Subject: Wide-opening locking pliers

Hello,

We sell hand tools to pipe fitters, welders and repair shops. They ask for locking pliers that open much wider than the usual pattern: clamp the work, let go, and the tool stays on. Please design one for us. We expect to sell 50,000 a year, in the middle of the market: dearer than the bargain bin, but not a premium tool.

It has to hold flat work from thin plate up to 60 mm thick, with the gripping faces lying flat on it, and also pipe and nuts 25 to 40 mm across. We want at least 2.5 kN at the jaw tips for no more than 250 N of hand squeeze, at any opening. Some users will squeeze harder than that, and the tool must survive it.

Going from thin to thick work should need no tools. The final adjustment should be made by the hand that holds the pliers, and no setting may jump under load. Releasing a full clamp should take one hand and no more than 50 N. Empty pliers should stay shut when locked, and open by themselves when released.

Users reach between flanges, so the first 50 mm from the tips must enter a 20 mm gap. Shut, the tool must lie in a 280 mm drawer. It is often held overhead, so please keep it to 700 g.

It will live in damp toolboxes among grit and filings, with a drop of oil now and then.

Our works and regular suppliers cover what you would expect in this trade: machining, castings, pressings, welding, plastics, forgings, powder metal, springs, heat treatment and plating. Standard hardware we buy in.

Regards,
Product manager, hand tools

---

## What the grip has to carry

The target is 2.5 kN at the tips. A strong hand or a tighter setting will exceed it. So far I size the pieces at 2.9 kN, which doesn't yet cover a strong hand. Positions below are in mm from the pivot in its top seat, x to the tail and y up.

The worst case is the widest pivot seat with the adjuster fully forward. The clamping force acts 68.6 mm from the pivot and the thrust that closes the jaw acts 40.2 mm from it:

- Thrust: 2,900 × 68.6 / 40.2 = 4,950 N.
- On the adjuster, that thrust splits into 4,140 N rearward and 2,710 N upward. In another seat the rearward part reaches 4.5 kN.
- The pivot carries the sum of clamp and thrust, 6.2 kN, forward and down.

## Locking, and opening to 60 mm

| Question | Taken | Alternative | Why it loses |
|---|---|---|---|
| Holding the clamp | Toggle that passes centre | Ratchet and pawl | Dragging a pawl out under 4,950 N at a friction of 0.15 takes 740 N |
| Wide range | Four pivot seats plus a screw | Screw alone | At 60 mm the jaw would swing 59° and the screw need 42 mm of rearward travel |
| Fine setting | Wheel in the grip | Screw at the tail | The tail needs the other hand |
| Flat contact | Swivelling tip | Solid tip | At 60 mm in the widest seat it would stand 27° off the work |
| Self-opening | Spring strut inside the moving handle | Spring from jaw to frame | It would pull the pivot out of its seat |

The seats lie 9.8 mm apart and the nut travels 26.8 mm. The top seat covers 0 to 33 mm and the widest 36 to 70 mm; the two between overlap both. At 70 mm the jaw has turned 36.8°, and the pad can swing back 37°.

## Seats that tighten under load

Each cheek has a slot with four notches in its front edge. They open rearward and 25° upward, so the clamping load drives the pin deeper. A hairpin spring holds it there when idle; the thumb draws the knob back, slides it and lets go. The pin is 5.9 mm in 6.1 mm notches. Double shear is 6,200 / (2 × 27.3) = 114 MPa.

## A window in a heavily bent place

The wheel needs a 21.5 mm window through the handle's back. That leaves two sills, 11 mm deep and 3 mm thick, with a section modulus of 121 mm³. In bending, the front corner would see (56 × 2,710 − 2.5 × 4,140) / 121 = 1,170 MPa, above the core's yield of roughly 1,000 MPa.

So the wheel helps. It has only 0.1 mm of end play, and a hard grip closes the window onto wheel and sleeve, which then carry compression above the sills. Window, wheel and sleeve flange must therefore be ground to length. The stress that this leaves in the sills isn't worked out yet. It must be before release, at the largest end play and with the window's 1 mm corner radius; if it stays above yield, the sills must be deeper.

The M8 × 1.25 screw has a lead angle of 3.2° and locks itself. At 4.5 kN its thread sees 4,500 / 36.6 = 123 MPa.

## Past centre, and back again

Locked, the link's rivet stands 1.15 mm past the line between its neighbours, and the link's belly rests on the release lever's hump. The stop carries 4,950 × 1.15 / 44 = 129 N. Lifting the lever's tail pries that contact back with about ten to one.

The main spring pushes 3.8 N/mm × 12.5 mm = 48 N when locked. Its line passes 1.2 mm above the link's rivet, so it holds the toggle shut with 57 N·mm. After 3.3° of opening its line crosses the rivet, and from there it pushes the handles open, weakly at first.

## Jaws that fit between flanges

The tips are 16 mm wide and the folded handle 18 mm. The fixed jaw's rivets are set flush, and the pivot's knob starts 73 mm behind the tips. The nose rivet carries about 2,900 × 56.6 / 29.1 = 5.6 kN, or 204 MPa in double shear.

## Making 50,000 a year

| Pieces | Material | Process | What it asks of the shape |
|---|---|---|---|
| Fixed handle, moving handle, release lever | 16MnCr5 | Blank, press, pierce, case-harden, chrome | One thickness each (3, 2, 1 mm), round back |
| Fixed jaw, moving jaw, pad | 42CrMo4 | Forge, broach, mill, drill, harden teeth, blacken | 5° draft, flat parting, straight teeth |
| Toggle link | 42CrMo4 | Blank, drill, ream, harden, blacken | Flat 4 mm plate |
| Travelling nut | 42CrMo4 | Metal injection moulding, tap, harden, chrome | Straight pull |
| Wheel | 42CrMo4 | Turn, knurl, grind, blacken | True ends |
| Knob | 11SMnPb30 | Turn, blacken | Plain bore |
| Thrust sleeve | Sintered steel | Press, sinter, harden, grind, oil | Two levels |
| Screw, pivot pin | 23MnB4 | Cold head, roll thread or knurl, harden, blacken | Small heads |
| Link pin | 23MnB4 | Cut off, chamfer, harden, blacken | Plain, no head |
| Rivets | 23MnB4 | Cold head, harden the toggle rivets' middle, nickel plate | Soft ends to set |
| Spring eye and shoe | Spring steel | Blank, blacken | Flat, 1 mm |
| Main and pivot springs | Spring steel | Coil or bend, blacken | Room for the coils |
| Spring plate | DC01 | Blank, blacken | Flat, 1.5 mm |

Bought: 3 and 4 mm spring pins, two 6 × 12 × 1.2 shim rings, an M4 × 5 set screw and an E-clip. The pad's pin is rated at 6.32 kN in double shear against 2.9 kN.

## Putting it together

1. Lay sleeve and wheel in the window, slip the screw through from the front and tighten the set screw on its flat.
2. Rivet the fixed jaw into the nose.
3. Fit the hairpin spring and its anchor pin.
4. Pin the pad to the moving jaw, offer the jaw up, pass the pivot pin through and press on the knob.
5. Rivet link, lever and plate into the moving handle; add shoe, main spring and eye.
6. Pin the nut to the link, draw it on with the wheel and fit the clip.
7. With the toggle open, set the heel rivet. Oil the joints.

## Against the brief

| Target | Verdict |
|---|---|
| Flat work to 60 mm, faces flat | Met: 70 mm. Above about 60 mm a finger must lay the pad flat first |
| Pipe and nuts, 25 to 40 mm | To be tested; the toothed throat is 22 mm high with the tips shut and opens from there |
| 2.5 kN for 250 N | To be tested; 2.9 kN is estimated to take 255 N in the top seat and 290 N in the widest with the nut forward. In proportion, 2.5 kN takes 220 N and 250 N, which leaves no margin in the widest seat, so the moving handle must be lengthened |
| Survives a harder squeeze | Missed: the pieces are sized only up to 2.9 kN, which 255 N already gives in the top seat. The load must come from a strong hand's measured squeeze, and the jaws, rivets and handles be sized for it, which may add mass |
| No tools; fine setting by the holding hand | No tools: met. Reach to the wheel: to be tested |
| No jump under load | Met: with the clamp at the tips, the pivot's load points at most 39° off the notches' line and so seats the pin, and the thread's 3.2° lead is below the 6.6° at which it would slip with an oily friction of 0.1 |
| Release within 50 N | To be tested; estimated up to 43 N at 2.9 kN |
| Stays shut empty, opens itself | Opening by itself is missed overhead; the rest is to be tested with dry and dirty joints. The lever pries the toggle only 5.5° open; with the tool upside down the spring is estimated to take over from about 8°, so overhead the hand has to start the opening. Lever and main spring must be reworked together, so that the spring takes over before the lever's lift ends. A longer lift alone won't do: in the widest seat with the nut forward, the lever's tail already enters the fixed handle, where no finger can follow |
| 20 mm gap, 50 mm deep | Met: 18 mm |
| 280 mm drawer | Met: 251 mm |
| 700 g | Missed: about 766 g |
| Damp and grit | To be tested; joints are unsealed |
| 50,000 a year, mid-market | Processes suit the volume; not costed, so the price is open and must be worked out before release |

The excess mass comes partly from the 3 mm handle. I keep it, because thinner sills would be stressed more in proportion. Shorter handles would raise the hand force, which has no margin. Question to the buyer: may the tool weigh 766 g, or somewhat more once it is sized for a strong hand and its moving handle is lengthened?

Other weak spots:

- The window fit is tight: 0.15 mm of end play is the most I allow, so grinding and sorting cost money.
- The moving jaw's throat is estimated at 845 MPa at the widest setting, close to the forging's yield, so it is hardened along with the teeth.
- The end of the nut's tail may bed into the channel.
- The nose rivet has only 2.25 mm of metal between its hole and the tang's back.

## Before release

The model that follows has neither the sizing for a strong hand, nor the longer moving handle, nor the reworked lever and spring. All three hold up its release to production, as do the sills' stress and the price, which are still to be worked out; the mass waits for the buyer's answer.

design.py (build123d, millimetres) builds the pieces and their assembly, and ends with product, the parts list, where each made piece names the folder of its shop programs. Its other words: bodies: what moves as one, the first standing still; joins: how the copies of a body hold; joints: a tree, each at 0 in the pose drawn; after: joints that move first; holds_by: the pair that keeps a setting, or hand, or load; flexible: thin and springy; stops: copies that meet at the end of a range; loops: pins that close a linkage; couples: gears, screws, belts and cables; followers: pushed along until they touch; springs: their two ends; order: each copy with the way it comes from, and how far; show: about six seconds of the product at work; stands: false if it is held, hung or bolted down; set: formed after fitting; along: threaded on before the wire is fixed; yearly: how many are made in a year; spec: the ratings, loads, sizes and flows of such a product; turn: leaves its place by turning.

FILE: design.py
"""Wide-jaw locking pliers: four-position pivot, swivel pad, toggle lock and an adjuster wheel in the grip."""
from math import acos, degrees

from build123d import *


# Flat pieces are drawn in side view: x toward the tail, y up, z across. Outlines are corners (x, y, radius).
# Pin centres, from the pivot in its top notch
HEEL = Vector(1, -44.5)
KNEE = Vector(52.5, -26.9)  # locks 1.15 above the line from heel to seat
SEAT = Vector(112.5, -9)  # the link's pin in the nut
LEVER_AT = Vector(90.5, -28)
PAD_AT = Vector(-64.5, -24)
TANG_AT, NOSE_AT = Vector(-15.5, 5.5), Vector(-44.5, 7.5)
ANCHOR_AT = Vector(42.5, -6)
SCREW_Y = 1.5
PIVOT_HEIGHT = 51.7
PLAY = 0.1  # comes off each piece that turns or slips in
LOOSE = 0.4  # comes off what slides in or on a folded channel
KNURL_BITE = 0.09  # a pressed-in knurl is drawn plain; its ridges stand 0.25 over the hole
DRAFT = 5

# Fixed handle
BODY_IN, BODY_SHEET, BODY_DEPTH = 12, 3, -56
BODY_W = BODY_IN + 2 * BODY_SHEET
BODY_SPINE = [(-86, -3.4, 0), (-14, 13.1, 104), (58, SCREW_Y, 180), (171, SCREW_Y, 0)]
BODY_SIDE = [(-57, 17, 0), (-53.7, 4.2, 4), (-37, 1.8, 80), (-15.8, -3.7, 14), (-10.5, -16, 30), (-4, -40.5, 10),
             (21, -31, 10), (23, -17, 6.5), (89, -17, 40), (168, -4, 7), (168, 25, 0), (-57, 25, 0)]
WINDOW_FRONT, WINDOW_REAR, WINDOW_SILL, WINDOW_R = 52.5, 74, -6, 1
NOTCHES, NOTCH_PITCH, NOTCH_W, NOTCH_DEPTH, LANE_W = 4, 9.8, 6.1, 4.1, 6.3
SLOT_WAY = Vector(1, 0).rotate(Axis.Z, -81)
NOTCH_WAY = Vector(1, 0).rotate(Axis.Z, 25)  # out of a notch: its spring and the clamping load drive the pin the other way

# Jaws as forged, with stock for the broach on their gripping faces
JAW_T, RIB_T, WEB_T, TIP_W = BODY_IN - LOOSE, 11.2, 9.4, 16
TANG_DROP = 0.1  # the tang's flanks and back are milled clear of the channel: the two rivets alone place and hold the fixed jaw
FIXED_JAW = [(-79.6, -18.8, 2.6), (-81.5, -7, 5), (-67.5, 4.8, 35), (-55, 8.4, 3), (-50, 15, 3), (-40, 17, 3),
             (-35, 5, 5), (-26, 5, 5), (-20, 11.8, 5), (-10, 11.8, 5), (-10, -2, 6), (-22, -2, 2.6), (-24.7, -9.8, 2.6), (-42, -5.4, 45), (-58, -9.5, 5)]
FIXED_TIP = [(-80.3, -20.3, 1.8), (-81.2, -12, 1.8), (-61.3, -3.8, 2.5), (-58.3, -11, 1.8)]
MOVING_JAW = [(-64.3, -18.5, 5), (-77.5, -21.4, 2), (-67.5, -28.8, 5), (-42, -43.8, 90), (-19, -50.9, 50), (7.5, -51.6, 6.4),
              (7.5, -39, 6), (3.5, -33, 6), (1.8, -14.5, 8), (7.5, -4.5, 8), (7.5, 7.5, 7), (-7.5, 7.5, 6.5),
              (-15.8, -36.8, 6), (-24.3, -36, 3.5), (-28, -28.6, 2), (-42, -27, 45)]
JAW_RIB = [(-60, -28, 1.8), (-62.3, -31.4, 1.8), (-42, -43.6, 90), (-19, -50.7, 20), (-10, -50.9, 2), (1.2, -21, 5),
           (1.3, -14.3, 8), (7.3, -4.4, 8), (7.3, 7.3, 6.8), (-7.2, 7.3, 6.3), (-9, -20, 30), (-15.8, -46, 4), (-40, -39.3, 80)]
EYE_SLOT_W, EYE_SLOT_Z, EYE_SLOT_FLOOR = 1.6, 2.2, -4.5  # takes the pivot spring
HEEL_SLOT_FLOOR, HEEL_SLOT_TILT = 5, 55  # a slit as wide takes the main spring's eye
STEP_R = 0.5
HEEL_T, HEEL_STEP = 6.7, [(-16, -54, 0), (-6, -27, 8), (9, -16, 0), (14, -54, 0)]
TONGUE_T, TONGUE_STEP = 6, [(-48, -22.5, 0), (-62, -35.5, 0), (-80, -25, 0), (-66, -10, 0)]
PAD = [(-18.8, 6.3, 1.6), (-8, -2.3, 20), (1.5, -8.5, 5.5), (8.4, 2.5, 5), (7.9, 17.3, 3)]
PAD_SLOT_W, PAD_FLOOR, PAD_FLOOR_TILT = TONGUE_T + 0.2, 5.7, 13  # the floor stops the pad both ways
FACE_OFF, FACE_TILT, FACE_HALF = 11.3, 22.5, 12  # where the flat faces meet, from the pad's pin
FACE_TEETH, FINE_DEPTH, TOOTH_DEPTH, TOOTH_LAND = 16, 0.5, 0.9, 0.3
UPPER_TEETH, UPPER_COUNT = [(-58, -8.5), (-42, -5.7), (-23, -8.6)], 15
LOWER_TEETH, LOWER_COUNT = [(-52, -24.2), (-41, -27.6), (-27, -29.5)], 12
BACK_TEETH, BACK_COUNT = [(6.3, 13.3), (7.1, 8), (7.1, 1.5)], 7

# Moving handle, about the heel rivet
HANDLE_W, SHEET, HANDLE_DEPTH = 11, 2, 24
HANDLE_IN = HANDLE_W - 2 * SHEET
HEEL_ROOM = [(-9, HANDLE_IN / 2, 0), (8, HANDLE_IN / 2, 0), (20, 1.8, 1.7)]  # half of the floor's notch for the jaw's swing
HANDLE_SPINE = [(-11, -8.3, 0), (73.5, 12, 205), (127, 14.5, 305), (151, 12.5, 0)]
HANDLE_SIDE = [(-6.6, -6.6, 6.5), (30, -7, 0), (147, 0, 0), (147, 12.8, 4), (114, 23, 120), (63.7, 18.5, 9),
               (48.2, 31.5, 8.2), (41.6, 14.8, 6), (14, 7.2, 80), (-6.6, 6, 6.2)]

# Toggle link, about its rivet. Locked, its straight belly lies on the lever's hump; open, its chin lands on the handle's floor
LINK_T = 4
CHIN, CHIN_R = Vector(-14.4, -4), 2  # the main spring's shoe rides on it
LINK = [(-16, 3.7, 2.8), (-11.2, -1.5, 1.2), (CHIN.X - CHIN_R, -2.3, CHIN_R), (CHIN.X - CHIN_R, -5.7, CHIN_R),
        (0.5, -8.8, 5), (4.9, -3.7, 4), (61, 9.8, 3),
        (64.9, 15, 4), (64.9, 24.5, 4.8), (30, 12.3, 60), (-1, 11.3, 10), (-7, 6.3, 6)]
SHIM_D, SHIM_BORE, SHIM_T = 12, 6.06, 1.2  # DIN 988, one on each side of the link

# Release lever, about its rivet
LEVER_W, LEVER_SHEET, LEVER_DEPTH = 6.4, 1, -12
LEVER_SPINE = [(-16, -4.1, 0), (11.5, 5.7, 45), (46, 2.2, 190), (87, -8.1, 0)]
LEVER_SIDE = [(-6, -1.2, 1), (0, -3.6, 4), (6, -3.6, 8), (20, 1.5, 30), (44, -3.2, 100), (79.6, -8.3, 1), (69, 12, 0), (-6, 12, 0)]

# Adjuster
THREAD, THREAD_PITCH = 8, 1.25  # M8
PITCH_D = THREAD - 0.65 * THREAD_PITCH
WHEEL_D, BORE, WHEEL_EDGE = 16.6, 8.4, 0.2  # the screw slips through wheel and sleeve
KNURL_D, KNURL_FROM, KNURL_TO, KNURL_RAMP = 17, 4, 15, 0.4
SET_D, SET_L, SET_AT = 4, 5, (KNURL_FROM + KNURL_TO) / 2  # set screw ISO 4026 M4, on the wheel's far side
SLEEVE_D, SLEEVE_L, FLANGE_T = BODY_IN - LOOSE, 13.5, 1.5  # the sleeve is the nut's front stop
END_PLAY = 0.1  # 0.15 at most, so window, wheel and flange are ground: a grip springs the window shut, and the wheel then backs up the sills
WHEEL_L = WINDOW_REAR - WINDOW_FRONT - FLANGE_T - END_PLAY
SLEEVE_X = WINDOW_REAR
WHEEL_X = SLEEVE_X - FLANGE_T - WHEEL_L
SCREW_HEAD_D, SCREW_HEAD_L, SHANK_D, SHANK_L, THREAD_FROM, SCREW_L = 11, 3.5, 8.2, 29, 30.5, 85
FLAT_L, FLAT_DEPTH, FLAT_R = 6, 1, 0.5  # the set screw drives the shank by this flat
FLAT_AT = SHANK_D / 2 - FLAT_DEPTH
CLIP_AT, CLIP_GROOVE, GROOVE_W, CLIP_T, CLIP_D = 82.7, 4, 0.8, 0.7, 9  # E-clip DIN 6799 4, the nut's rear stop
NUT_W, NUT_FRONT, NUT_REAR, NUT_DROP, FORK_TOP = BODY_IN - LOOSE, -9.3, 10, 10.6, 5.2
NUT_NOSE, NUT_TAIL, TAIL_BORE = -21, 22, 9.5  # the nose is threaded; the tail passes over the clip and bears on the handle's back
TAIL_LEAD = 0.5  # leads the clip into the tail when the nut tips on its thread
NUT_RISE = SCREW_Y - SEAT.Y
FORK_W = LINK_T + 0.3
SKIRT_W, SKIRT_TOP = HANDLE_IN, -5  # room for the lever under the link's pin
RECESS_D, RECESS_DEPTH = 11.5, 0.4
LINK_PIN_HOLE = 5  # the handle's walls keep the pin in the nut

# Pivot
PIVOT_HOLE, PIVOT_GRIP = 6, BODY_W + LOOSE
KNOB_D, KNOB_H, KNOB_EDGE, KNOB_BORE, KNOB_DEPTH = 16, 6, 0.8, 5, 4.8
PIVOT_HEAD_D, PIVOT_HEAD_H, STUB_D, STUB_L = 13.5, 2, KNOB_BORE + KNURL_BITE, 4.3

# Pivot spring: a hairpin from the anchor pin that pushes the pivot into its notch
HAIRPIN_WIRE, HAIRPIN_PITCH, HAIRPIN_TURNS, HAIRPIN_WRAP, HAIRPIN_PRELOAD = 1, 1.05, 4, 295, 45
HAIRPIN = [(Vector(), 3.5), (Vector(35.3, 2.4), 3.75), (ANCHOR_AT, 2.75)]  # centre and radius of eye, coil and eye

# Rivets: the shoulder stops on the far wall, so that setting the tail leaves the joint free
RIVET_HOLE, RIVET_TAIL, RIVET_PLAY, RIVET_HEAD = 6, 5, 0.15, (8, 2.4)
LEVER_HOLE, LEVER_TAIL, LEVER_HEAD_D, LEVER_HEAD_H, LEVER_SET_HEAD = 3.2, 2.5, 6.3, 2, (4.4, 1.3)
HANDLE_HOLES = [(Vector(), RIVET_HOLE, RIVET_TAIL), (KNEE - HEEL, RIVET_HOLE, RIVET_TAIL), (LEVER_AT - HEEL, LEVER_HOLE, LEVER_TAIL)]
TANG_HOLE, TANG_WIRE = 4.7, 4.5  # setting swells the jaw's rivets to fill their holes
NOSE_HOLE, NOSE_WIRE = 4.2, 4  # slimmer, to leave metal under the tang's back and over the cheek's edge
TANG_SINK, NOSE_SINK = 6.1, 7.4  # countersinks; the one at the nose runs out on the round back
JAW_RIVETS = [(TANG_AT, TANG_HOLE, TANG_SINK), (NOSE_AT, NOSE_HOLE, NOSE_SINK)]
PAD_PIN_D, ANCHOR_D = 3, 4  # spring pins ISO 8752; they are drawn at their free size, a tenth over their holes

# The plate stands on the handle's floor, on the lever's rivet, and ends the lever's lift
PLATE_T = 1.5
PLATE = [(-8, -7.8, 1), (5, -6.9, 1), (3.2, 3.2, 3), (-1, 3.2, 3), (-8, -1.9, 1.5)]

# Main spring: a strut in the moving handle, from an eye on the heel rivet to a shoe on the link's chin
# Locked, its line passes above the knee and holds the toggle shut; from 3.3 degrees on it passes below and throws it open
SPRING_D, SPRING_WIRE, SPRING_COILS, SPRING_FREE = 5.5, 0.9, 18, 37.5
STRUT_T, STEM_W, STEM_L, EYE_R = 1, 2.8, 22, 4.5  # the stems of eye and shoe lie side by side in the spring and keep it straight
EYE_SHOULDER, SHOE_SHOULDER = 10, 4.5
STRUT_WAY = (KNEE + CHIN - HEEL).normalized()
SPRING_ENDS = [HEEL + STRUT_WAY * EYE_SHOULDER, KNEE + CHIN - STRUT_WAY * SHOE_SHOULDER]
SPRING_L = (SPRING_ENDS[1] - SPRING_ENDS[0]).length

ON_END = (Align.CENTER, Align.CENTER, Align.MIN)
BOTH_SIDES = (Plane.XY, Plane.XY.reverse())


def outline(corners):
    with BuildSketch() as shape:
        with BuildLine():
            FilletPolyline([c[:2] for c in corners], radius=[c[2] for c in corners], close=True)
        make_face()
    return shape.sketch


def trough(spine, width, depth):
    """A round-backed body along the spine, whose flat sides reach depth up (+) or down (-) from it."""
    with BuildPart() as body:
        with BuildLine():
            FilletPolyline([c[:2] for c in spine], radius=[c[2] for c in spine[1:-1]])
        start, ahead = Vector(spine[0][:2]), Vector(spine[1][:2])
        with BuildSketch(Plane(start, x_dir=(0, 0, -1), z_dir=ahead - start)):
            Circle(width / 2)
            with Locations((0, depth / 2)):
                Rectangle(width, abs(depth))
        sweep()
    return body.part


def channel(spine, side, width, sheet, depth):
    """Sheet folded round the spine and trimmed to its side outline."""
    with BuildPart() as folded:
        add(trough(spine, width, depth))
        add(trough(spine, width - 2 * sheet, depth * 1.1), mode=Mode.SUBTRACT)
        extrude(outline(side), amount=width, both=True, mode=Mode.INTERSECT)
    return folded.part


def forged(shape, thickness, edge):
    """One level of a forging: drafted both ways from the parting plane, its edges rounded."""
    with BuildPart() as level:
        extrude(shape, amount=thickness / 2, dir=(0, 0, 1))
        draft(level.faces().filter_by(Axis.Z, reverse=True), Plane.XY, DRAFT)
        fillet(level.faces().sort_by(Axis.Z)[-1].edges(), edge)
        mirror(about=Plane.XY)
    return level.part


def teeth(line, count, depth):
    """Corners of a row of teeth whose tips lie on the line; the roots lie depth to its left."""
    land = TOOTH_LAND / 2 / line.length
    row = [(k / count / 2 + side * land, depth * (k % 2)) for k in range(2 * count + 1) for side in (-1, 1)][1:-1]
    return [tuple(line @ t + (line % t).rotate(Axis.Z, 90) * deep)[:2] for t, deep in row]


def flat_face(pin, gap):
    """The line on which the two flat gripping faces meet."""
    return Edge.make_line(*[pin + Vector(s, FACE_OFF + gap).rotate(Axis.Z, FACE_TILT) for s in (-FACE_HALF, FACE_HALF)])


def arc(points):
    return Edge.make_three_point_arc(*points)


# What the broaches take away
FIXED_BROACH = [*teeth(flat_face(PAD_AT, 0.04), FACE_TEETH, FINE_DEPTH)[:-4], *teeth(arc(UPPER_TEETH), UPPER_COUNT, TOOTH_DEPTH),
                (-23, -26), (-83, -26), (-83, -19.5)]
MOVING_BROACH = [*teeth(arc(LOWER_TEETH), LOWER_COUNT, -TOOTH_DEPTH), (-27, 10), (-54, 10), (-54, -22.4)]
PAD_BROACHES = ([*teeth(flat_face(Vector(), 0), FACE_TEETH, -FINE_DEPTH), (10, 16), (10, 50), (-20, 50), (-20, 4)],
                [(5, 16), *teeth(arc(BACK_TEETH), BACK_COUNT, -FINE_DEPTH), (7.1, -2), (30, -2), (30, 16)])


def slot_shape():
    """The cheek's slot: a lane that the pivot slides along, and the notches that it seats in."""
    lane = NOTCH_WAY * NOTCH_DEPTH
    seats = [SLOT_WAY * NOTCH_PITCH * k for k in range(NOTCHES)]
    with BuildSketch() as slot:
        SlotCenterPoint(lane + seats[-1] / 2, lane, LANE_W)
        for seat in seats:
            SlotCenterPoint(seat + lane / 2, seat, NOTCH_W)
        lane_front = lane - SLOT_WAY.rotate(Axis.Z, 90) * LANE_W / 2
        fillet([v for v in slot.vertices() if abs((Vector(v) - lane_front).cross(SLOT_WAY).Z) < 0.01], 1.2)
    return slot.sketch


def make_fixed_handle():
    with BuildPart() as handle:
        add(channel(BODY_SPINE, BODY_SIDE, BODY_W, BODY_SHEET, BODY_DEPTH))
        with BuildSketch():
            add(slot_shape())
            with Locations((WINDOW_FRONT, WINDOW_SILL)):
                RectangleRounded(WINDOW_REAR - WINDOW_FRONT, 2 * BODY_W, WINDOW_R, align=Align.MIN)
            with Locations(ANCHOR_AT):
                Circle(ANCHOR_D / 2)
        extrude(amount=BODY_W, both=True, mode=Mode.SUBTRACT)
        for at, hole, sink in JAW_RIVETS:
            with Locations(*[side.shift_origin(at).offset(BODY_W / 2) for side in BOTH_SIDES]):
                CounterSinkHole(hole / 2, sink / 2, BODY_W / 2, 90)
    return handle.part


def fixed_jaw_forging(back_stock=0):
    with BuildPart() as jaw:
        add(forged(outline(FIXED_JAW), JAW_T, 2))
        # the tang's back is rounded to lie in the handle
        add(Pos(0, -TANG_DROP) * (trough(BODY_SPINE, 2 * BODY_W, -1) - trough(BODY_SPINE, JAW_T + 2 * back_stock, BODY_DEPTH)), mode=Mode.SUBTRACT)
        add(forged(outline(FIXED_TIP), TIP_W, 1))
    return jaw.part


def make_fixed_jaw():
    with BuildPart() as jaw:
        add(fixed_jaw_forging())
        with BuildSketch():
            Polygon(*FIXED_BROACH, align=None)
        extrude(amount=TIP_W, both=True, mode=Mode.SUBTRACT)
        for at, hole, _ in JAW_RIVETS:
            with Locations(at):
                Hole(hole / 2)
    return jaw.part


def moving_jaw_forging():
    with BuildPart() as jaw:
        add(forged(outline(MOVING_JAW), WEB_T, 1.2))
        add(forged(outline(JAW_RIB), RIB_T, 1))
    return jaw.part


def make_moving_jaw():
    with BuildPart() as jaw:
        add(moving_jaw_forging())
        for thickness, step in ((HEEL_T, HEEL_STEP), (TONGUE_T, TONGUE_STEP)):
            with BuildPart(mode=Mode.SUBTRACT) as cheeks:
                extrude(Pos(0, 0, thickness / 2) * outline(step), amount=JAW_T, dir=(0, 0, 1))
                fillet(cheeks.faces().sort_by(Axis.Z)[0].edges(), STEP_R)
                mirror(about=Plane.XY)
        with BuildSketch():
            Polygon(*MOVING_BROACH, align=None)
        extrude(amount=JAW_T, both=True, mode=Mode.SUBTRACT)
        with Locations((0, EYE_SLOT_FLOOR, EYE_SLOT_Z)):
            Box(2 * TIP_W, TIP_W, EYE_SLOT_W, align=(Align.CENTER, Align.MIN, Align.CENTER), mode=Mode.SUBTRACT)
        with Locations(Pos(HEEL) * Rot(0, 0, HEEL_SLOT_TILT) * Pos(0, HEEL_SLOT_FLOOR, STRUT_T / 2)):
            Box(2 * TIP_W, TIP_W, EYE_SLOT_W, align=(Align.CENTER, Align.MAX, Align.CENTER), mode=Mode.SUBTRACT)
        for at, d in ((Vector(), PIVOT_HOLE), (HEEL, RIVET_HOLE), (PAD_AT, PAD_PIN_D)):
            with Locations(at):
                Hole(d / 2)
    return jaw.part


def pad_forging():
    return forged(outline(PAD), TIP_W, 0.8)


def make_swivel_pad():
    with BuildPart() as pad:
        add(pad_forging())
        with BuildSketch():
            for profile in PAD_BROACHES:
                add(outline([(x, y, 0) for x, y in profile]))
            Circle(PAD_PIN_D / 2)
        extrude(amount=TIP_W, both=True, mode=Mode.SUBTRACT)
        with Locations(Rot(0, 0, PAD_FLOOR_TILT) * Pos(0, PAD_FLOOR)):
            Box(3 * TIP_W, TIP_W, PAD_SLOT_W, align=(Align.CENTER, Align.MAX, Align.CENTER), mode=Mode.SUBTRACT)
    return pad.part


def make_moving_handle():
    with BuildPart() as handle:
        add(channel(HANDLE_SPINE, HANDLE_SIDE, HANDLE_W, SHEET, HANDLE_DEPTH))
        with BuildSketch(Plane.XZ):
            add(outline(HEEL_ROOM + [(x, -z, r) for x, z, r in HEEL_ROOM[::-1]]))
        extrude(amount=HANDLE_W, both=True, mode=Mode.SUBTRACT)
        for at, near, far in HANDLE_HOLES:
            with Locations(at):
                Cylinder(near / 2, HANDLE_W, align=ON_END, mode=Mode.SUBTRACT)
                Hole(far / 2)
    return handle.part


def make_link():
    with BuildPart() as link:
        extrude(outline(LINK), amount=LINK_T / 2, both=True)
        Hole(RIVET_HOLE / 2)
        with Locations(SEAT - KNEE):
            Hole(LINK_PIN_HOLE / 2)
    return link.part


def make_spring_plate():
    with BuildPart() as plate:
        extrude(outline(PLATE), amount=PLATE_T / 2, both=True)
        Hole(LEVER_HOLE / 2)
    return plate.part


def stem(shoulder):
    """Corners of the two shoulders that the main spring bears on, and of the stem between them."""
    half = [(shoulder, SPRING_D / 2, 0.5), (shoulder, STEM_W / 2, 0.2), (shoulder + STEM_L, STEM_W / 2, 1)]
    return half + [(x, -y, r) for x, y, r in half[::-1]]


EYE = [(EYE_R / 2, -EYE_R, EYE_R), (-EYE_R, -EYE_R, 4), (-EYE_R, EYE_R, 4), (EYE_R / 2, EYE_R, EYE_R), *stem(EYE_SHOULDER)]
SHOE = [(0.5, -2.4, 0.5), (2.9, 0, CHIN_R + PLAY / 2), (0.5, 2.4, 0.5), *stem(SHOE_SHOULDER)]


def make_spring_eye():
    with BuildPart() as eye:
        extrude(outline(EYE), amount=STRUT_T, dir=(0, 0, 1))
        Hole(RIVET_HOLE / 2)
    return eye.part


def make_spring_shoe():
    with BuildPart() as shoe:
        extrude(outline(SHOE), amount=STRUT_T, dir=(0, 0, 1))
    return shoe.part


def make_release_lever():
    with BuildPart() as lever:
        add(channel(LEVER_SPINE, LEVER_SIDE, LEVER_W, LEVER_SHEET, LEVER_DEPTH))
        Hole(LEVER_HOLE / 2)
    return lever.part

def make_nut(bore=THREAD, pin_hole=LINK_PIN_HOLE):
    under = (Align.MAX, Align.CENTER)
    with BuildPart() as nut:
        with BuildSketch(Plane.YZ.offset(NUT_FRONT)):
            with Locations((NUT_RISE, 0)):
                Rectangle(NUT_RISE + NUT_DROP, NUT_W, align=under)
        extrude(amount=NUT_REAR - NUT_FRONT)
        for end, radius in ((-1, 7), (0, 3)):
            fillet(nut.edges().filter_by(Axis.Z).group_by(Axis.Y)[0].group_by(Axis.X)[end], radius)
        with Locations(Pos(NUT_NOSE, NUT_RISE) * Rot(0, 90, 0)):
            Cylinder(NUT_W / 2, NUT_TAIL - NUT_NOSE, align=ON_END)
        with Locations(Pos(NUT_TAIL, NUT_RISE) * Rot(0, 90, 0)):
            CounterBoreHole(bore / 2, TAIL_BORE / 2, NUT_TAIL)
        chamfer(nut.faces().sort_by(Axis.X)[-1].inner_wires()[0].edges(), TAIL_LEAD)
        with BuildSketch(Plane.YZ):
            for top, width in ((FORK_TOP, FORK_W), (SKIRT_TOP, SKIRT_W)):
                with Locations((top, 0)):
                    Rectangle(2 * NUT_DROP, width, align=under)
        extrude(amount=NUT_TAIL, both=True, mode=Mode.SUBTRACT)
        Box(NUT_TAIL, NUT_RISE, FORK_W, align=(Align.MIN, Align.MIN, Align.CENTER), mode=Mode.SUBTRACT)  # the tail is open below
        with Locations(*[side.offset(NUT_W / 2) for side in BOTH_SIDES]):
            CounterBoreHole(pin_hole / 2, RECESS_D / 2, RECESS_DEPTH, NUT_W / 2)
    return nut.part


def make_wheel():
    with BuildPart() as wheel:
        Cylinder(WHEEL_D / 2, WHEEL_L, align=ON_END)
        chamfer(wheel.edges().filter_by(GeomType.CIRCLE), WHEEL_EDGE)
        with BuildSketch(Plane.XZ):  # the band with the diamond knurl, drawn plain
            Polygon((0, KNURL_FROM), (WHEEL_D / 2, KNURL_FROM), (KNURL_D / 2, KNURL_FROM + KNURL_RAMP),
                    (KNURL_D / 2, KNURL_TO - KNURL_RAMP), (WHEEL_D / 2, KNURL_TO), (0, KNURL_TO), align=None)
        revolve(axis=Axis.Z)
        Hole(BORE / 2)
        with Locations(Pos(0, 0, SET_AT) * Rot(-90, 0, 0)):
            Cylinder(SET_D / 2, KNURL_D, align=ON_END, mode=Mode.SUBTRACT)
    return wheel.part


def flange_shape():
    """Round above; its foot stands on the window's sill, which keeps the sleeve up and from turning."""
    with BuildSketch() as flange:
        Circle(WHEEL_D / 2)
        split(bisect_by=Plane.YZ, keep=Keep.BOTTOM)
        Rectangle(SCREW_Y - WINDOW_SILL - PLAY, WHEEL_D, align=(Align.MIN, Align.CENTER))
    return flange.sketch


def make_thrust_sleeve():
    with BuildPart() as sleeve:
        extrude(flange_shape(), amount=-FLANGE_T)
        chamfer(sleeve.edges().group_by(Axis.X)[-1].sort_by(Axis.Z)[-1], WINDOW_R)
        Cylinder(SLEEVE_D / 2, SLEEVE_L, align=ON_END)
        Hole(BORE / 2)
    return sleeve.part


def screw_blank():
    with BuildPart() as screw:
        with Locations((0, 0, -SCREW_HEAD_L)):
            Cylinder(SCREW_HEAD_D / 2, SCREW_HEAD_L, align=ON_END)
        fillet(screw.edges().sort_by(Axis.Z)[0], 0.5)
        for d, length in ((SHANK_D, SHANK_L), (PITCH_D, SCREW_L)):
            Cylinder(d / 2, length, align=ON_END)
    return screw.part


def make_screw():
    with BuildPart() as screw:
        add(screw_blank())
        with Locations((0, 0, THREAD_FROM)):
            Cylinder(THREAD / 2, SCREW_L - THREAD_FROM, align=ON_END)
        add(Pos(0, 0, CLIP_AT) * make_ring(SHANK_D, CLIP_GROOVE, GROOVE_W), mode=Mode.SUBTRACT)
        with BuildSketch(Plane.YZ):
            with Locations((FLAT_AT, SET_AT)):
                RectangleRounded(SHANK_D, FLAT_L, FLAT_R, align=(Align.MIN, Align.CENTER))
        extrude(amount=SHANK_D, both=True, mode=Mode.SUBTRACT)
    return screw.part


def make_knob():
    with BuildPart() as knob:
        Cylinder(KNOB_D / 2, KNOB_H, align=ON_END)
        fillet(knob.edges().sort_by(Axis.Z)[-1], KNOB_EDGE)
        Cylinder(KNOB_BORE / 2, KNOB_DEPTH, align=ON_END, mode=Mode.SUBTRACT)
    return knob.part


def make_pivot_pin():
    with BuildPart() as pin:
        with Locations((0, 0, -PIVOT_HEAD_H)):
            Cylinder(PIVOT_HEAD_D / 2, PIVOT_HEAD_H, align=ON_END)
        fillet(pin.edges().sort_by(Axis.Z)[0], 1)
        Cylinder((PIVOT_HOLE - PLAY) / 2, PIVOT_GRIP, align=ON_END)
        Cylinder(STUB_D / 2, PIVOT_GRIP + STUB_L, align=ON_END)  # knurled, pressed into the knob
        chamfer(pin.edges().sort_by(Axis.Z)[-1], 0.3)
    return pin.part


def dome(d, height):
    with BuildPart() as head:
        with BuildSketch(Plane.XZ):
            with BuildLine():
                TangentArc((0, height), (d / 2, 0), tangent=(1, 0))
                Polyline((d / 2, 0), (0, 0), (0, height))
            make_face()
        revolve(axis=Axis.Z)
    return head.part


def make_toggle_rivet():
    with BuildPart() as rivet:
        add(Pos(0, 0, HANDLE_W) * dome(*RIVET_HEAD))
        with Locations((0, 0, SHEET)):
            Cylinder((RIVET_HOLE - RIVET_PLAY) / 2, HANDLE_W - SHEET, align=ON_END)
        Cylinder((RIVET_TAIL - PLAY) / 2, SHEET, align=ON_END)
        add(Rot(180, 0, 0) * dome(*RIVET_HEAD))  # the set head
    return rivet.part


def make_lever_rivet():
    with BuildPart() as rivet:
        with Locations((0, 0, HANDLE_W)):
            Cylinder(LEVER_HEAD_D / 2, LEVER_HEAD_H, align=ON_END)
        fillet(rivet.edges().sort_by(Axis.Z)[-1], 0.4)
        with Locations((0, 0, SHEET)):
            Cylinder((LEVER_HOLE - PLAY) / 2, HANDLE_W - SHEET, align=ON_END)
        Cylinder((LEVER_TAIL - PLAY) / 2, SHEET, align=ON_END)
        add(Rot(180, 0, 0) * dome(*LEVER_SET_HEAD))  # the set head
    return rivet.part


def make_jaw_rivet(at=TANG_AT, hole=TANG_HOLE, head=TANG_SINK):
    """Set flush in both countersinks."""
    sink = (head - hole) / 2
    with BuildPart() as rivet:
        Cylinder(hole / 2, BODY_W)
        with Locations(*[side.offset(BODY_W / 2 - sink) for side in BOTH_SIDES]):
            Cone(hole / 2, head / 2, sink, align=ON_END)
        add(Pos(-at) * trough(BODY_SPINE, BODY_W, BODY_DEPTH), mode=Mode.INTERSECT)
    return rivet.part


def make_nose_rivet():
    return make_jaw_rivet(NOSE_AT, NOSE_HOLE, NOSE_SINK)


def make_link_pin():
    with BuildPart() as pin:
        Cylinder((LINK_PIN_HOLE - RIVET_PLAY) / 2, NUT_W)
        chamfer(pin.edges().filter_by(GeomType.CIRCLE), 0.3)
    return pin.part


def make_ring(outer, inner, length):
    with BuildPart() as ring:
        Cylinder(outer / 2, length, align=ON_END)
        Hole(inner / 2)
    return ring.part


def hairpin_legs():
    """For each leg, the angle at which it touches its two circles, and its two ends."""
    legs = []
    for (a, ra), (b, rb) in zip(HAIRPIN, HAIRPIN[1:]):
        out = (b - a).normalized().rotate(Axis.Z, degrees(acos((ra - rb) / (b - a).length)))
        legs.append((degrees(acos(out.X)), a + out * ra, b + out * rb))
    return legs


def hairpin_rise():
    front, rear = hairpin_legs()
    return HAIRPIN_PITCH * (HAIRPIN_TURNS + (front[0] - rear[0]) / 360)


def make_pivot_spring():
    """Two legs, each with an eye; the coils are drawn as a plain ring."""
    coil_at, coil_r = HAIRPIN[1]
    with BuildPart() as spring:
        for (angle, *ends), (at, r), wrap, z in zip(hairpin_legs(), HAIRPIN[::2], (HAIRPIN_WRAP, -HAIRPIN_WRAP), (0, -hairpin_rise())):
            with BuildLine(Plane.XY.offset(z)) as path:
                CenterArc(at, r, angle, wrap)
                Line(*ends)
            with BuildSketch(Plane(path.wire() @ 0, z_dir=path.wire() % 0)):
                Circle(HAIRPIN_WIRE / 2)
            sweep(path=path.wire())
        add(Pos(coil_at) * Pos(0, 0, -hairpin_rise() - HAIRPIN_PITCH / 2) * make_ring(2 * coil_r + HAIRPIN_PITCH, 2 * coil_r - HAIRPIN_PITCH, hairpin_rise() + HAIRPIN_PITCH))
    return spring.part


def make_main_spring():
    """The coils are drawn as a plain tube."""
    return make_ring(SPRING_D, SPRING_D - 2 * SPRING_WIRE, SPRING_L)


def make_spring_pin(d, length, taper):
    with BuildPart() as pin:
        with Locations((0, 0, -length / 2)):
            Cylinder(1.1 * d / 2, length)
            chamfer(pin.edges().filter_by(GeomType.CIRCLE), taper, 0.1 * d)
            Hole(0.35 * d)
        with Locations((0, -d / 2, -length / 2)):
            Box(0.12 * d, d, length, mode=Mode.SUBTRACT)
    return pin.part


def make_set_screw():
    with BuildPart() as screw:
        with Locations((0, 0, -SET_L / 2)):
            Cylinder(SET_D / 2, SET_L)
        chamfer(screw.edges().sort_by(Axis.Z)[0], 0.12 * SET_D)
        with BuildSketch():
            RegularPolygon(SET_D / 4, 6, major_radius=False)
        extrude(amount=-0.4 * SET_L, mode=Mode.SUBTRACT)
    return screw.part


def make_clip():
    with BuildPart() as clip:
        add(make_ring(CLIP_D, CLIP_GROOVE, CLIP_T))
        Box(CLIP_D, 0.82 * CLIP_GROOVE, 2 * CLIP_D, align=(Align.MAX, Align.CENTER, Align.CENTER), mode=Mode.SUBTRACT)
    return clip.part


def place(at=(0, 0), across=0):
    """From the side view to the product."""
    return Pos(0, 0, PIVOT_HEIGHT) * Rot(90, 0, 0) * Pos(Vector(at) + Vector(0, 0, across))


def on_screw(x):
    return Pos(x, 0, PIVOT_HEIGHT + SCREW_Y) * Rot(0, 90, 0)


def point(at=(0, 0), across=0):
    return list(place(at, across).position)


def way(v):
    return [v.X, 0, v.Y]


if __name__ == "__main__":
    toggle_rivet = make_toggle_rivet()
    shim = make_ring(SHIM_D, SHIM_BORE, SHIM_T)
    assembly = Compound(children=[
        place() * make_fixed_handle(),  # Fixed handle-1
        place() * make_fixed_jaw(),  # Fixed jaw-1
        place(TANG_AT) * make_jaw_rivet(),  # Jaw rivet-1
        place(NOSE_AT) * make_nose_rivet(),  # Nose rivet-1
        place(ANCHOR_AT, BODY_W / 2) * make_spring_pin(ANCHOR_D, BODY_W, 0.75),  # Anchor pin-1
        on_screw(SLEEVE_X) * make_thrust_sleeve(),  # Thrust sleeve-1
        on_screw(WHEEL_X) * make_wheel(),  # Adjuster wheel-1
        on_screw(WHEEL_X) * make_screw(),  # Adjuster screw-1
        place((WHEEL_X + SET_AT, SCREW_Y), -FLAT_AT - SET_L) * Rot(180, 0, 0) * make_set_screw(),  # Set screw-1
        on_screw(WHEEL_X + CLIP_AT) * make_clip(),  # Clip-1
        place(SEAT) * make_nut(),  # Travelling nut-1
        place(SEAT) * make_link_pin(),  # Link pin-1
        place(KNEE) * make_link(),  # Toggle link-1
        *[place(KNEE) * side.offset(LINK_T / 2).location * shim for side in BOTH_SIDES],  # Shim ring
        place(HEEL) * make_moving_handle(),  # Moving handle-1
        *[place(at, -HANDLE_W / 2) * toggle_rivet for at in (HEEL, KNEE)],  # Toggle rivet
        place(LEVER_AT) * make_release_lever(),  # Release lever-1
        place(LEVER_AT, -HANDLE_W / 2) * make_lever_rivet(),  # Lever rivet-1
        place(LEVER_AT) * make_spring_plate(),  # Spring plate-1
        Plane(point(SPRING_ENDS[0]), x_dir=(0, 1, 0), z_dir=way(STRUT_WAY)).location * make_main_spring(),  # Main spring-1
        Plane(point(HEEL), x_dir=way(STRUT_WAY), z_dir=(0, -1, 0)).location * make_spring_eye(),  # Spring eye-1
        Plane(point(KNEE + CHIN), x_dir=way(-STRUT_WAY), z_dir=(0, 1, 0)).location * make_spring_shoe(),  # Spring shoe-1
        place() * make_moving_jaw(),  # Moving jaw-1
        place(PAD_AT) * make_swivel_pad(),  # Swivel pad-1
        place(PAD_AT, TIP_W / 2) * Rot(0, 0, FACE_TILT) * make_spring_pin(PAD_PIN_D, TIP_W, 0.6),  # Pad pin-1
        place(across=-PIVOT_GRIP / 2) * make_pivot_pin(),  # Pivot pin-1
        place(across=PIVOT_GRIP / 2) * make_knob(),  # Knob-1
        place(across=EYE_SLOT_Z) * make_pivot_spring(),  # Pivot spring-1
    ])

CHROME, SATIN_NICKEL, BLACK = "satin chrome", "satin nickel", "blackened steel"
CRMO, BORON, MILD, FREE_CUTTING = "alloy steel 42CrMo4", "bolt steel 23MnB4", "steel DC01", "free-cutting steel 11SMnPb30"
CASE_STEEL = "case-hardening steel 16MnCr5"
SINTERED = "sintered steel"
ACROSS, UP, DOWN = [0, -1, 0], [0, 0, 1], [0, 0, -1]

# Travels
TOGGLE_OPEN, LEVER_LIFT, PAD_BACK, PAD_FORWARD = 47.9, 20.7, -37, 2
STRUT_STROKE = (KNEE + CHIN.rotate(Axis.Z, TOGGLE_OPEN) - HEEL).length - (KNEE + CHIN - HEEL).length
SHIFT = (NOTCHES - 1) * NOTCH_PITCH
ROCK, ROCK_ARM = 5, 47  # the pivot slides straight out of its notch
ROCK_AT = NOTCH_WAY * NOTCH_DEPTH / 2 + NOTCH_WAY.rotate(Axis.Z, -90) * ROCK_ARM
NUT_FORWARD, NUT_BACK = SLEEVE_X + SLEEVE_L - SEAT.X - NUT_NOSE, WHEEL_X + CLIP_AT - SEAT.X
FEED = -THREAD_PITCH / 360

# Ratings
CLAMP, HAND = 2900, 270
GRIP_WAY = Vector(0, 1).rotate(Axis.Z, FACE_TILT)


def setting(toggle=0, shift=0, rock=0, wheel=0):
    return {"toggle": toggle, "shift.slide": shift, "shift.turn": rock, "wheel": wheel}


product = {
    "name": "Wide-jaw locking pliers",
    "yearly": 50000,
    "pieces": {
        "Fixed handle": {"folder": "fixed_handle", "material": CASE_STEEL, "finish": CHROME},
        "Moving handle": {"folder": "moving_handle", "material": CASE_STEEL, "finish": CHROME},
        "Release lever": {"folder": "release_lever", "material": CASE_STEEL, "finish": CHROME},
        "Fixed jaw": {"folder": "fixed_jaw", "material": CRMO, "finish": BLACK},
        "Moving jaw": {"folder": "moving_jaw", "material": CRMO, "finish": BLACK},
        "Swivel pad": {"folder": "swivel_pad", "material": CRMO, "finish": BLACK},
        "Toggle link": {"folder": "link", "material": CRMO, "finish": BLACK},
        "Travelling nut": {"folder": "nut", "material": CRMO, "finish": CHROME,
                           "threads": [{"male": False, "d": THREAD, "pitch": THREAD_PITCH, "from": [NUT_NOSE, NUT_RISE, 0], "to": [0, NUT_RISE, 0]}]},
        "Adjuster screw": {"folder": "screw", "material": BORON, "finish": BLACK,
                           "threads": [{"male": True, "d": THREAD, "pitch": THREAD_PITCH, "from": [0, 0, THREAD_FROM], "to": [0, 0, SCREW_L]}]},
        "Adjuster wheel": {"folder": "wheel", "material": CRMO, "finish": BLACK,
                           "threads": [{"male": False, "d": SET_D, "pitch": 0.7, "from": [0, BORE / 2, SET_AT], "to": [0, KNURL_D / 2, SET_AT]}]},
        "Thrust sleeve": {"folder": "thrust_sleeve", "material": SINTERED, "finish": "bright steel"},
        "Knob": {"folder": "knob", "material": FREE_CUTTING, "finish": BLACK},
        "Pivot pin": {"folder": "pivot_pin", "material": BORON, "finish": BLACK},
        "Link pin": {"folder": "link_pin", "material": BORON, "finish": BLACK},
        "Toggle rivet": {"folder": "toggle_rivet", "material": BORON, "finish": "nickel", "set": True},
        "Lever rivet": {"folder": "lever_rivet", "material": BORON, "finish": SATIN_NICKEL, "set": True},
        "Jaw rivet": {"folder": "jaw_rivet", "material": BORON, "finish": SATIN_NICKEL, "set": True},
        "Nose rivet": {"folder": "nose_rivet", "material": BORON, "finish": SATIN_NICKEL, "set": True},
        "Spring plate": {"folder": "spring_plate", "material": MILD, "finish": BLACK},
        "Spring eye": {"folder": "spring_eye", "material": "spring steel", "finish": BLACK},
        "Spring shoe": {"folder": "spring_shoe", "material": "spring steel", "finish": BLACK},
        "Main spring": {"folder": "main_spring", "material": "spring steel", "finish": BLACK},
        "Pivot spring": {"folder": "pivot_spring", "material": "spring steel", "finish": BLACK},
        "Anchor pin": {"bought": "slotted spring pin ISO 8752 4 x 18, heavy duty, 11.24 kN", "material": "spring steel", "finish": BLACK, "grams": 1.053, "flexible": True},
        "Pad pin": {"bought": "slotted spring pin ISO 8752 3 x 16, heavy duty, 6.32 kN", "material": "spring steel", "finish": BLACK, "grams": 0.528, "flexible": True},
        "Shim ring": {"bought": "shim ring 6 x 12 x 1.2, steel, DIN 988", "material": "steel strip, cold rolled", "finish": "steel", "grams": 0.8},
        "Set screw": {"bought": "ISO4026 M4x5"},
        "Clip": {"bought": "DIN6799 4"},
    },
    "bodies": {
        "frame": ["Fixed handle-1", "Fixed jaw-1", "Jaw rivet-1", "Nose rivet-1", "Anchor pin-1", "Thrust sleeve-1"],
        "screw": ["Adjuster wheel-1", "Adjuster screw-1", "Set screw-1", "Clip-1"],
        "nut": ["Travelling nut-1", "Link pin-1"],
        "link": ["Toggle link-1"],
        "handle": ["Moving handle-1", "Toggle rivet-1", "Toggle rivet-2", "Lever rivet-1", "Shim ring-1", "Shim ring-2", "Spring plate-1"],
        "eye": ["Spring eye-1", "Main spring-1"],
        "shoe": ["Spring shoe-1"],
        "lever": ["Release lever-1"],
        "pivot": ["Pivot pin-1", "Knob-1"],
        "jaw": ["Moving jaw-1"],
        "pad": ["Swivel pad-1", "Pad pin-1"],
    },
    "joins": [
        ["Anchor pin-1", "Fixed handle-1", "press"], ["Clip-1", "Adjuster screw-1", "snap"],
        ["Pivot pin-1", "Knob-1", "press"], ["Pad pin-1", "Swivel pad-1", "press"],
        *[[rivet, "Fixed handle-1", "stake"] for rivet in ("Jaw rivet-1", "Nose rivet-1")],
        *[[rivet, "Moving handle-1", "stake"] for rivet in ("Toggle rivet-1", "Toggle rivet-2", "Lever rivet-1")],
    ],
    "joints": [
        # In the top notch the jaws meet before the nut reaches its front stop
        {"name": "wheel", "type": "hinge", "on": "frame", "moves": "screw", "at": point((SLEEVE_X, SCREW_Y)), "axis": [1, 0, 0],
         "range": [NUT_BACK / FEED, NUT_FORWARD / FEED], "after": setting(shift=SHIFT)},
        {"name": "adjust", "type": "slide", "on": "frame", "moves": "nut", "at": point((SEAT.X, SCREW_Y)), "axis": [1, 0, 0]},
        {"name": "seat", "type": "hinge", "on": "nut", "moves": "link", "at": point(SEAT), "axis": ACROSS},
        # The hand moves the toggle; once it is past centre, the main spring and the work's own reaction hold it on its stop
        {"name": "toggle", "type": "hinge", "on": "link", "moves": "handle", "at": point(KNEE), "axis": [0, 1, 0],
         "range": [0, TOGGLE_OPEN], "after": setting(), "holds_by": "hand"},
        {"name": "strut", "type": "hinge", "on": "handle", "moves": "eye", "at": point(HEEL), "axis": ACROSS},
        {"name": "stems", "type": "slide", "on": "eye", "moves": "shoe", "at": point((SPRING_ENDS[0] + SPRING_ENDS[1]) / 2), "axis": way(STRUT_WAY),
         "range": [0, STRUT_STROKE]},
        {"name": "release", "type": "hinge", "on": "handle", "moves": "lever", "at": point(LEVER_AT), "axis": ACROSS,
         "range": [0, LEVER_LIFT], "after": setting(toggle=10), "holds_by": "hand"},
        # The knob is drawn back against the pivot spring and slid; let go, the pin snaps into the nearest notch
        {"name": "shift", "type": "turn-slide", "on": "frame", "moves": "pivot", "at": point(ROCK_AT), "axis": way(SLOT_WAY), "about": [0, 1, 0],
         "range": {"slide": [0, SHIFT], "turn": [0, ROCK]}, "after": setting(toggle=45, rock=ROCK), "holds_by": ["Pivot pin-1", "Fixed handle-1"]},
        {"name": "jaw", "type": "hinge", "on": "pivot", "moves": "jaw", "at": point(), "axis": ACROSS},
        # The spring pin is tight in the tongue, so that the pad stays as it is laid
        {"name": "swivel", "type": "hinge", "on": "jaw", "moves": "pad", "at": point(PAD_AT), "axis": ACROSS,
         "range": [PAD_BACK, PAD_FORWARD], "after": setting(toggle=45), "holds_by": ["Pad pin-1", "Moving jaw-1"]},
    ],
    "loops": [{"between": ["handle", "jaw"], "at": point(HEEL), "axis": ACROSS},
              {"between": ["shoe", "link"], "type": "slot", "along": way(STRUT_WAY), "at": point(KNEE + CHIN), "axis": ACROSS}],
    # The shoe's fork straddles the chin, and the main spring keeps it pressed home
    "followers": [{"joint": "stems", "between": ["Spring shoe-1", "Toggle link-1"], "toward": 1}],
    "couples": [{"follows": "adjust", "drive": "wheel", "ratio": FEED, "between": ["Travelling nut-1", "Adjuster screw-1"]}],
    "stops": [
        {"joint": "toggle", "at": 0, "between": ["Toggle link-1", "Release lever-1"]},
        {"joint": "toggle", "at": TOGGLE_OPEN, "between": ["Toggle link-1", "Moving handle-1"]},
        {"joint": "release", "at": 0, "between": ["Release lever-1", "Moving handle-1"]},
        {"joint": "release", "at": LEVER_LIFT, "between": ["Release lever-1", "Spring plate-1"]},
        *[{"joint": "swivel", "at": at, "between": ["Swivel pad-1", "Moving jaw-1"]} for at in (PAD_BACK, PAD_FORWARD)],
        {"joint": "adjust", "at": NUT_BACK, "between": ["Travelling nut-1", "Clip-1"]},
        {"joint": "adjust", "at": NUT_FORWARD, "between": ["Travelling nut-1", "Thrust sleeve-1"]},
    ],
    "springs": [{"copy": "Main spring-1", "from": ["eye", point(SPRING_ENDS[0])], "to": ["shoe", point(SPRING_ENDS[1])]},
                {"copy": "Pivot spring-1", "from": ["pivot", point(across=EYE_SLOT_Z)], "to": ["frame", point(ANCHOR_AT, EYE_SLOT_Z - hairpin_rise())]}],

    "order": [
        {"put": ["Fixed handle-1"]},
        {"put": ["Thrust sleeve-1"], "path": [[-SLEEVE_L - 1, 0, 0], [0, 0, 25]]},
        {"put": ["Adjuster wheel-1"], "from": UP, "travel": 25},
        {"put": ["Adjuster screw-1"], "path": [[-SCREW_L - 1, 0, 0], [0, 0, -60]]},
        {"put": ["Set screw-1"], "from": [0, 1, 0], "travel": 15},
        {"put": ["Fixed jaw-1"], "from": DOWN, "travel": 60},
        {"put": ["Jaw rivet-1", "Nose rivet-1"], "from": ACROSS, "travel": 25},
        {"put": ["Pivot spring-1"], "from": DOWN, "travel": 50},
        {"put": ["Anchor pin-1"], "from": ACROSS, "travel": 22},
        {"group": "jaw", "steps": [
            {"put": ["Moving jaw-1"]},
            {"put": ["Swivel pad-1"], "from": UP, "travel": 20},
            {"put": ["Pad pin-1"], "from": ACROSS, "travel": 20}]},
        {"put": ["@jaw"], "from": DOWN, "travel": 60},
        {"put": ["Pivot pin-1"], "from": [0, 1, 0], "travel": 28},
        {"put": ["Knob-1"], "from": ACROSS, "travel": 10},
        {"group": "toggle", "steps": [
            {"put": ["Spring plate-1"]},
            {"put": ["Release lever-1"], "from": UP, "travel": 20},
            {"put": ["Toggle link-1"], "from": UP, "travel": 30},
            {"put": ["Moving handle-1"], "from": DOWN, "travel": 30},
            {"put": ["Shim ring-1", "Shim ring-2"], "from": UP, "travel": 20},
            {"put": ["Toggle rivet-2"], "from": ACROSS, "travel": 22},
            {"put": ["Lever rivet-1"], "from": ACROSS, "travel": 20},
            *[{"put": [copy], "from": way(-STRUT_WAY), "travel": 50} for copy in ("Spring shoe-1", "Main spring-1", "Spring eye-1")],
            {"put": ["Travelling nut-1"], "from": UP, "travel": 20},
            {"put": ["Link pin-1"], "from": ACROSS, "travel": 15}]},
        {"put": ["@toggle"], "path": [[50, 0, 0], [0, 0, -40]]},  # the wheel is turned to draw the nut on
        {"put": ["Clip-1"], "path": [[0, 0, -17], [0, -20, 0]]},
        {"put": ["Toggle rivet-1"], "from": ACROSS, "travel": 22},  # with the toggle open, a drift draws the spring's eye into line
    ],
    "show": [
        {"move": {**setting(toggle=6), "release": LEVER_LIFT}, "seconds": 0.6},
        {"move": {**setting(toggle=TOGGLE_OPEN), "release": 0}, "seconds": 1},
        {"move": setting(toggle=TOGGLE_OPEN, rock=ROCK), "seconds": 0.4},
        {"move": setting(toggle=TOGGLE_OPEN, rock=ROCK, shift=SHIFT), "seconds": 0.8},
        {"move": setting(toggle=TOGGLE_OPEN, shift=SHIFT), "seconds": 0.4},
        {"move": {**setting(toggle=TOGGLE_OPEN, shift=SHIFT, wheel=-1080), "swivel": -15}, "seconds": 1.4},
        {"move": setting(shift=SHIFT, wheel=-1080), "seconds": 1.4},
    ],
    "stands": False,
    "spec": {"size": [250, None, None], "grams": 720,
             "work": [{"drive": "wheel", "by": "finger", "out": "adjust", "travel": 15, "newtons": 20}],
             "loads": [{"on": "Swivel pad-1", "newtons": CLAMP, "way": way(-GRIP_WAY), "at": point(PAD_AT + GRIP_WAY * FACE_OFF)},
                       {"on": "Fixed jaw-1", "newtons": CLAMP, "way": way(GRIP_WAY), "at": point(PAD_AT + GRIP_WAY * FACE_OFF)},
                       {"joint": "toggle", "newtons": HAND}]},
}
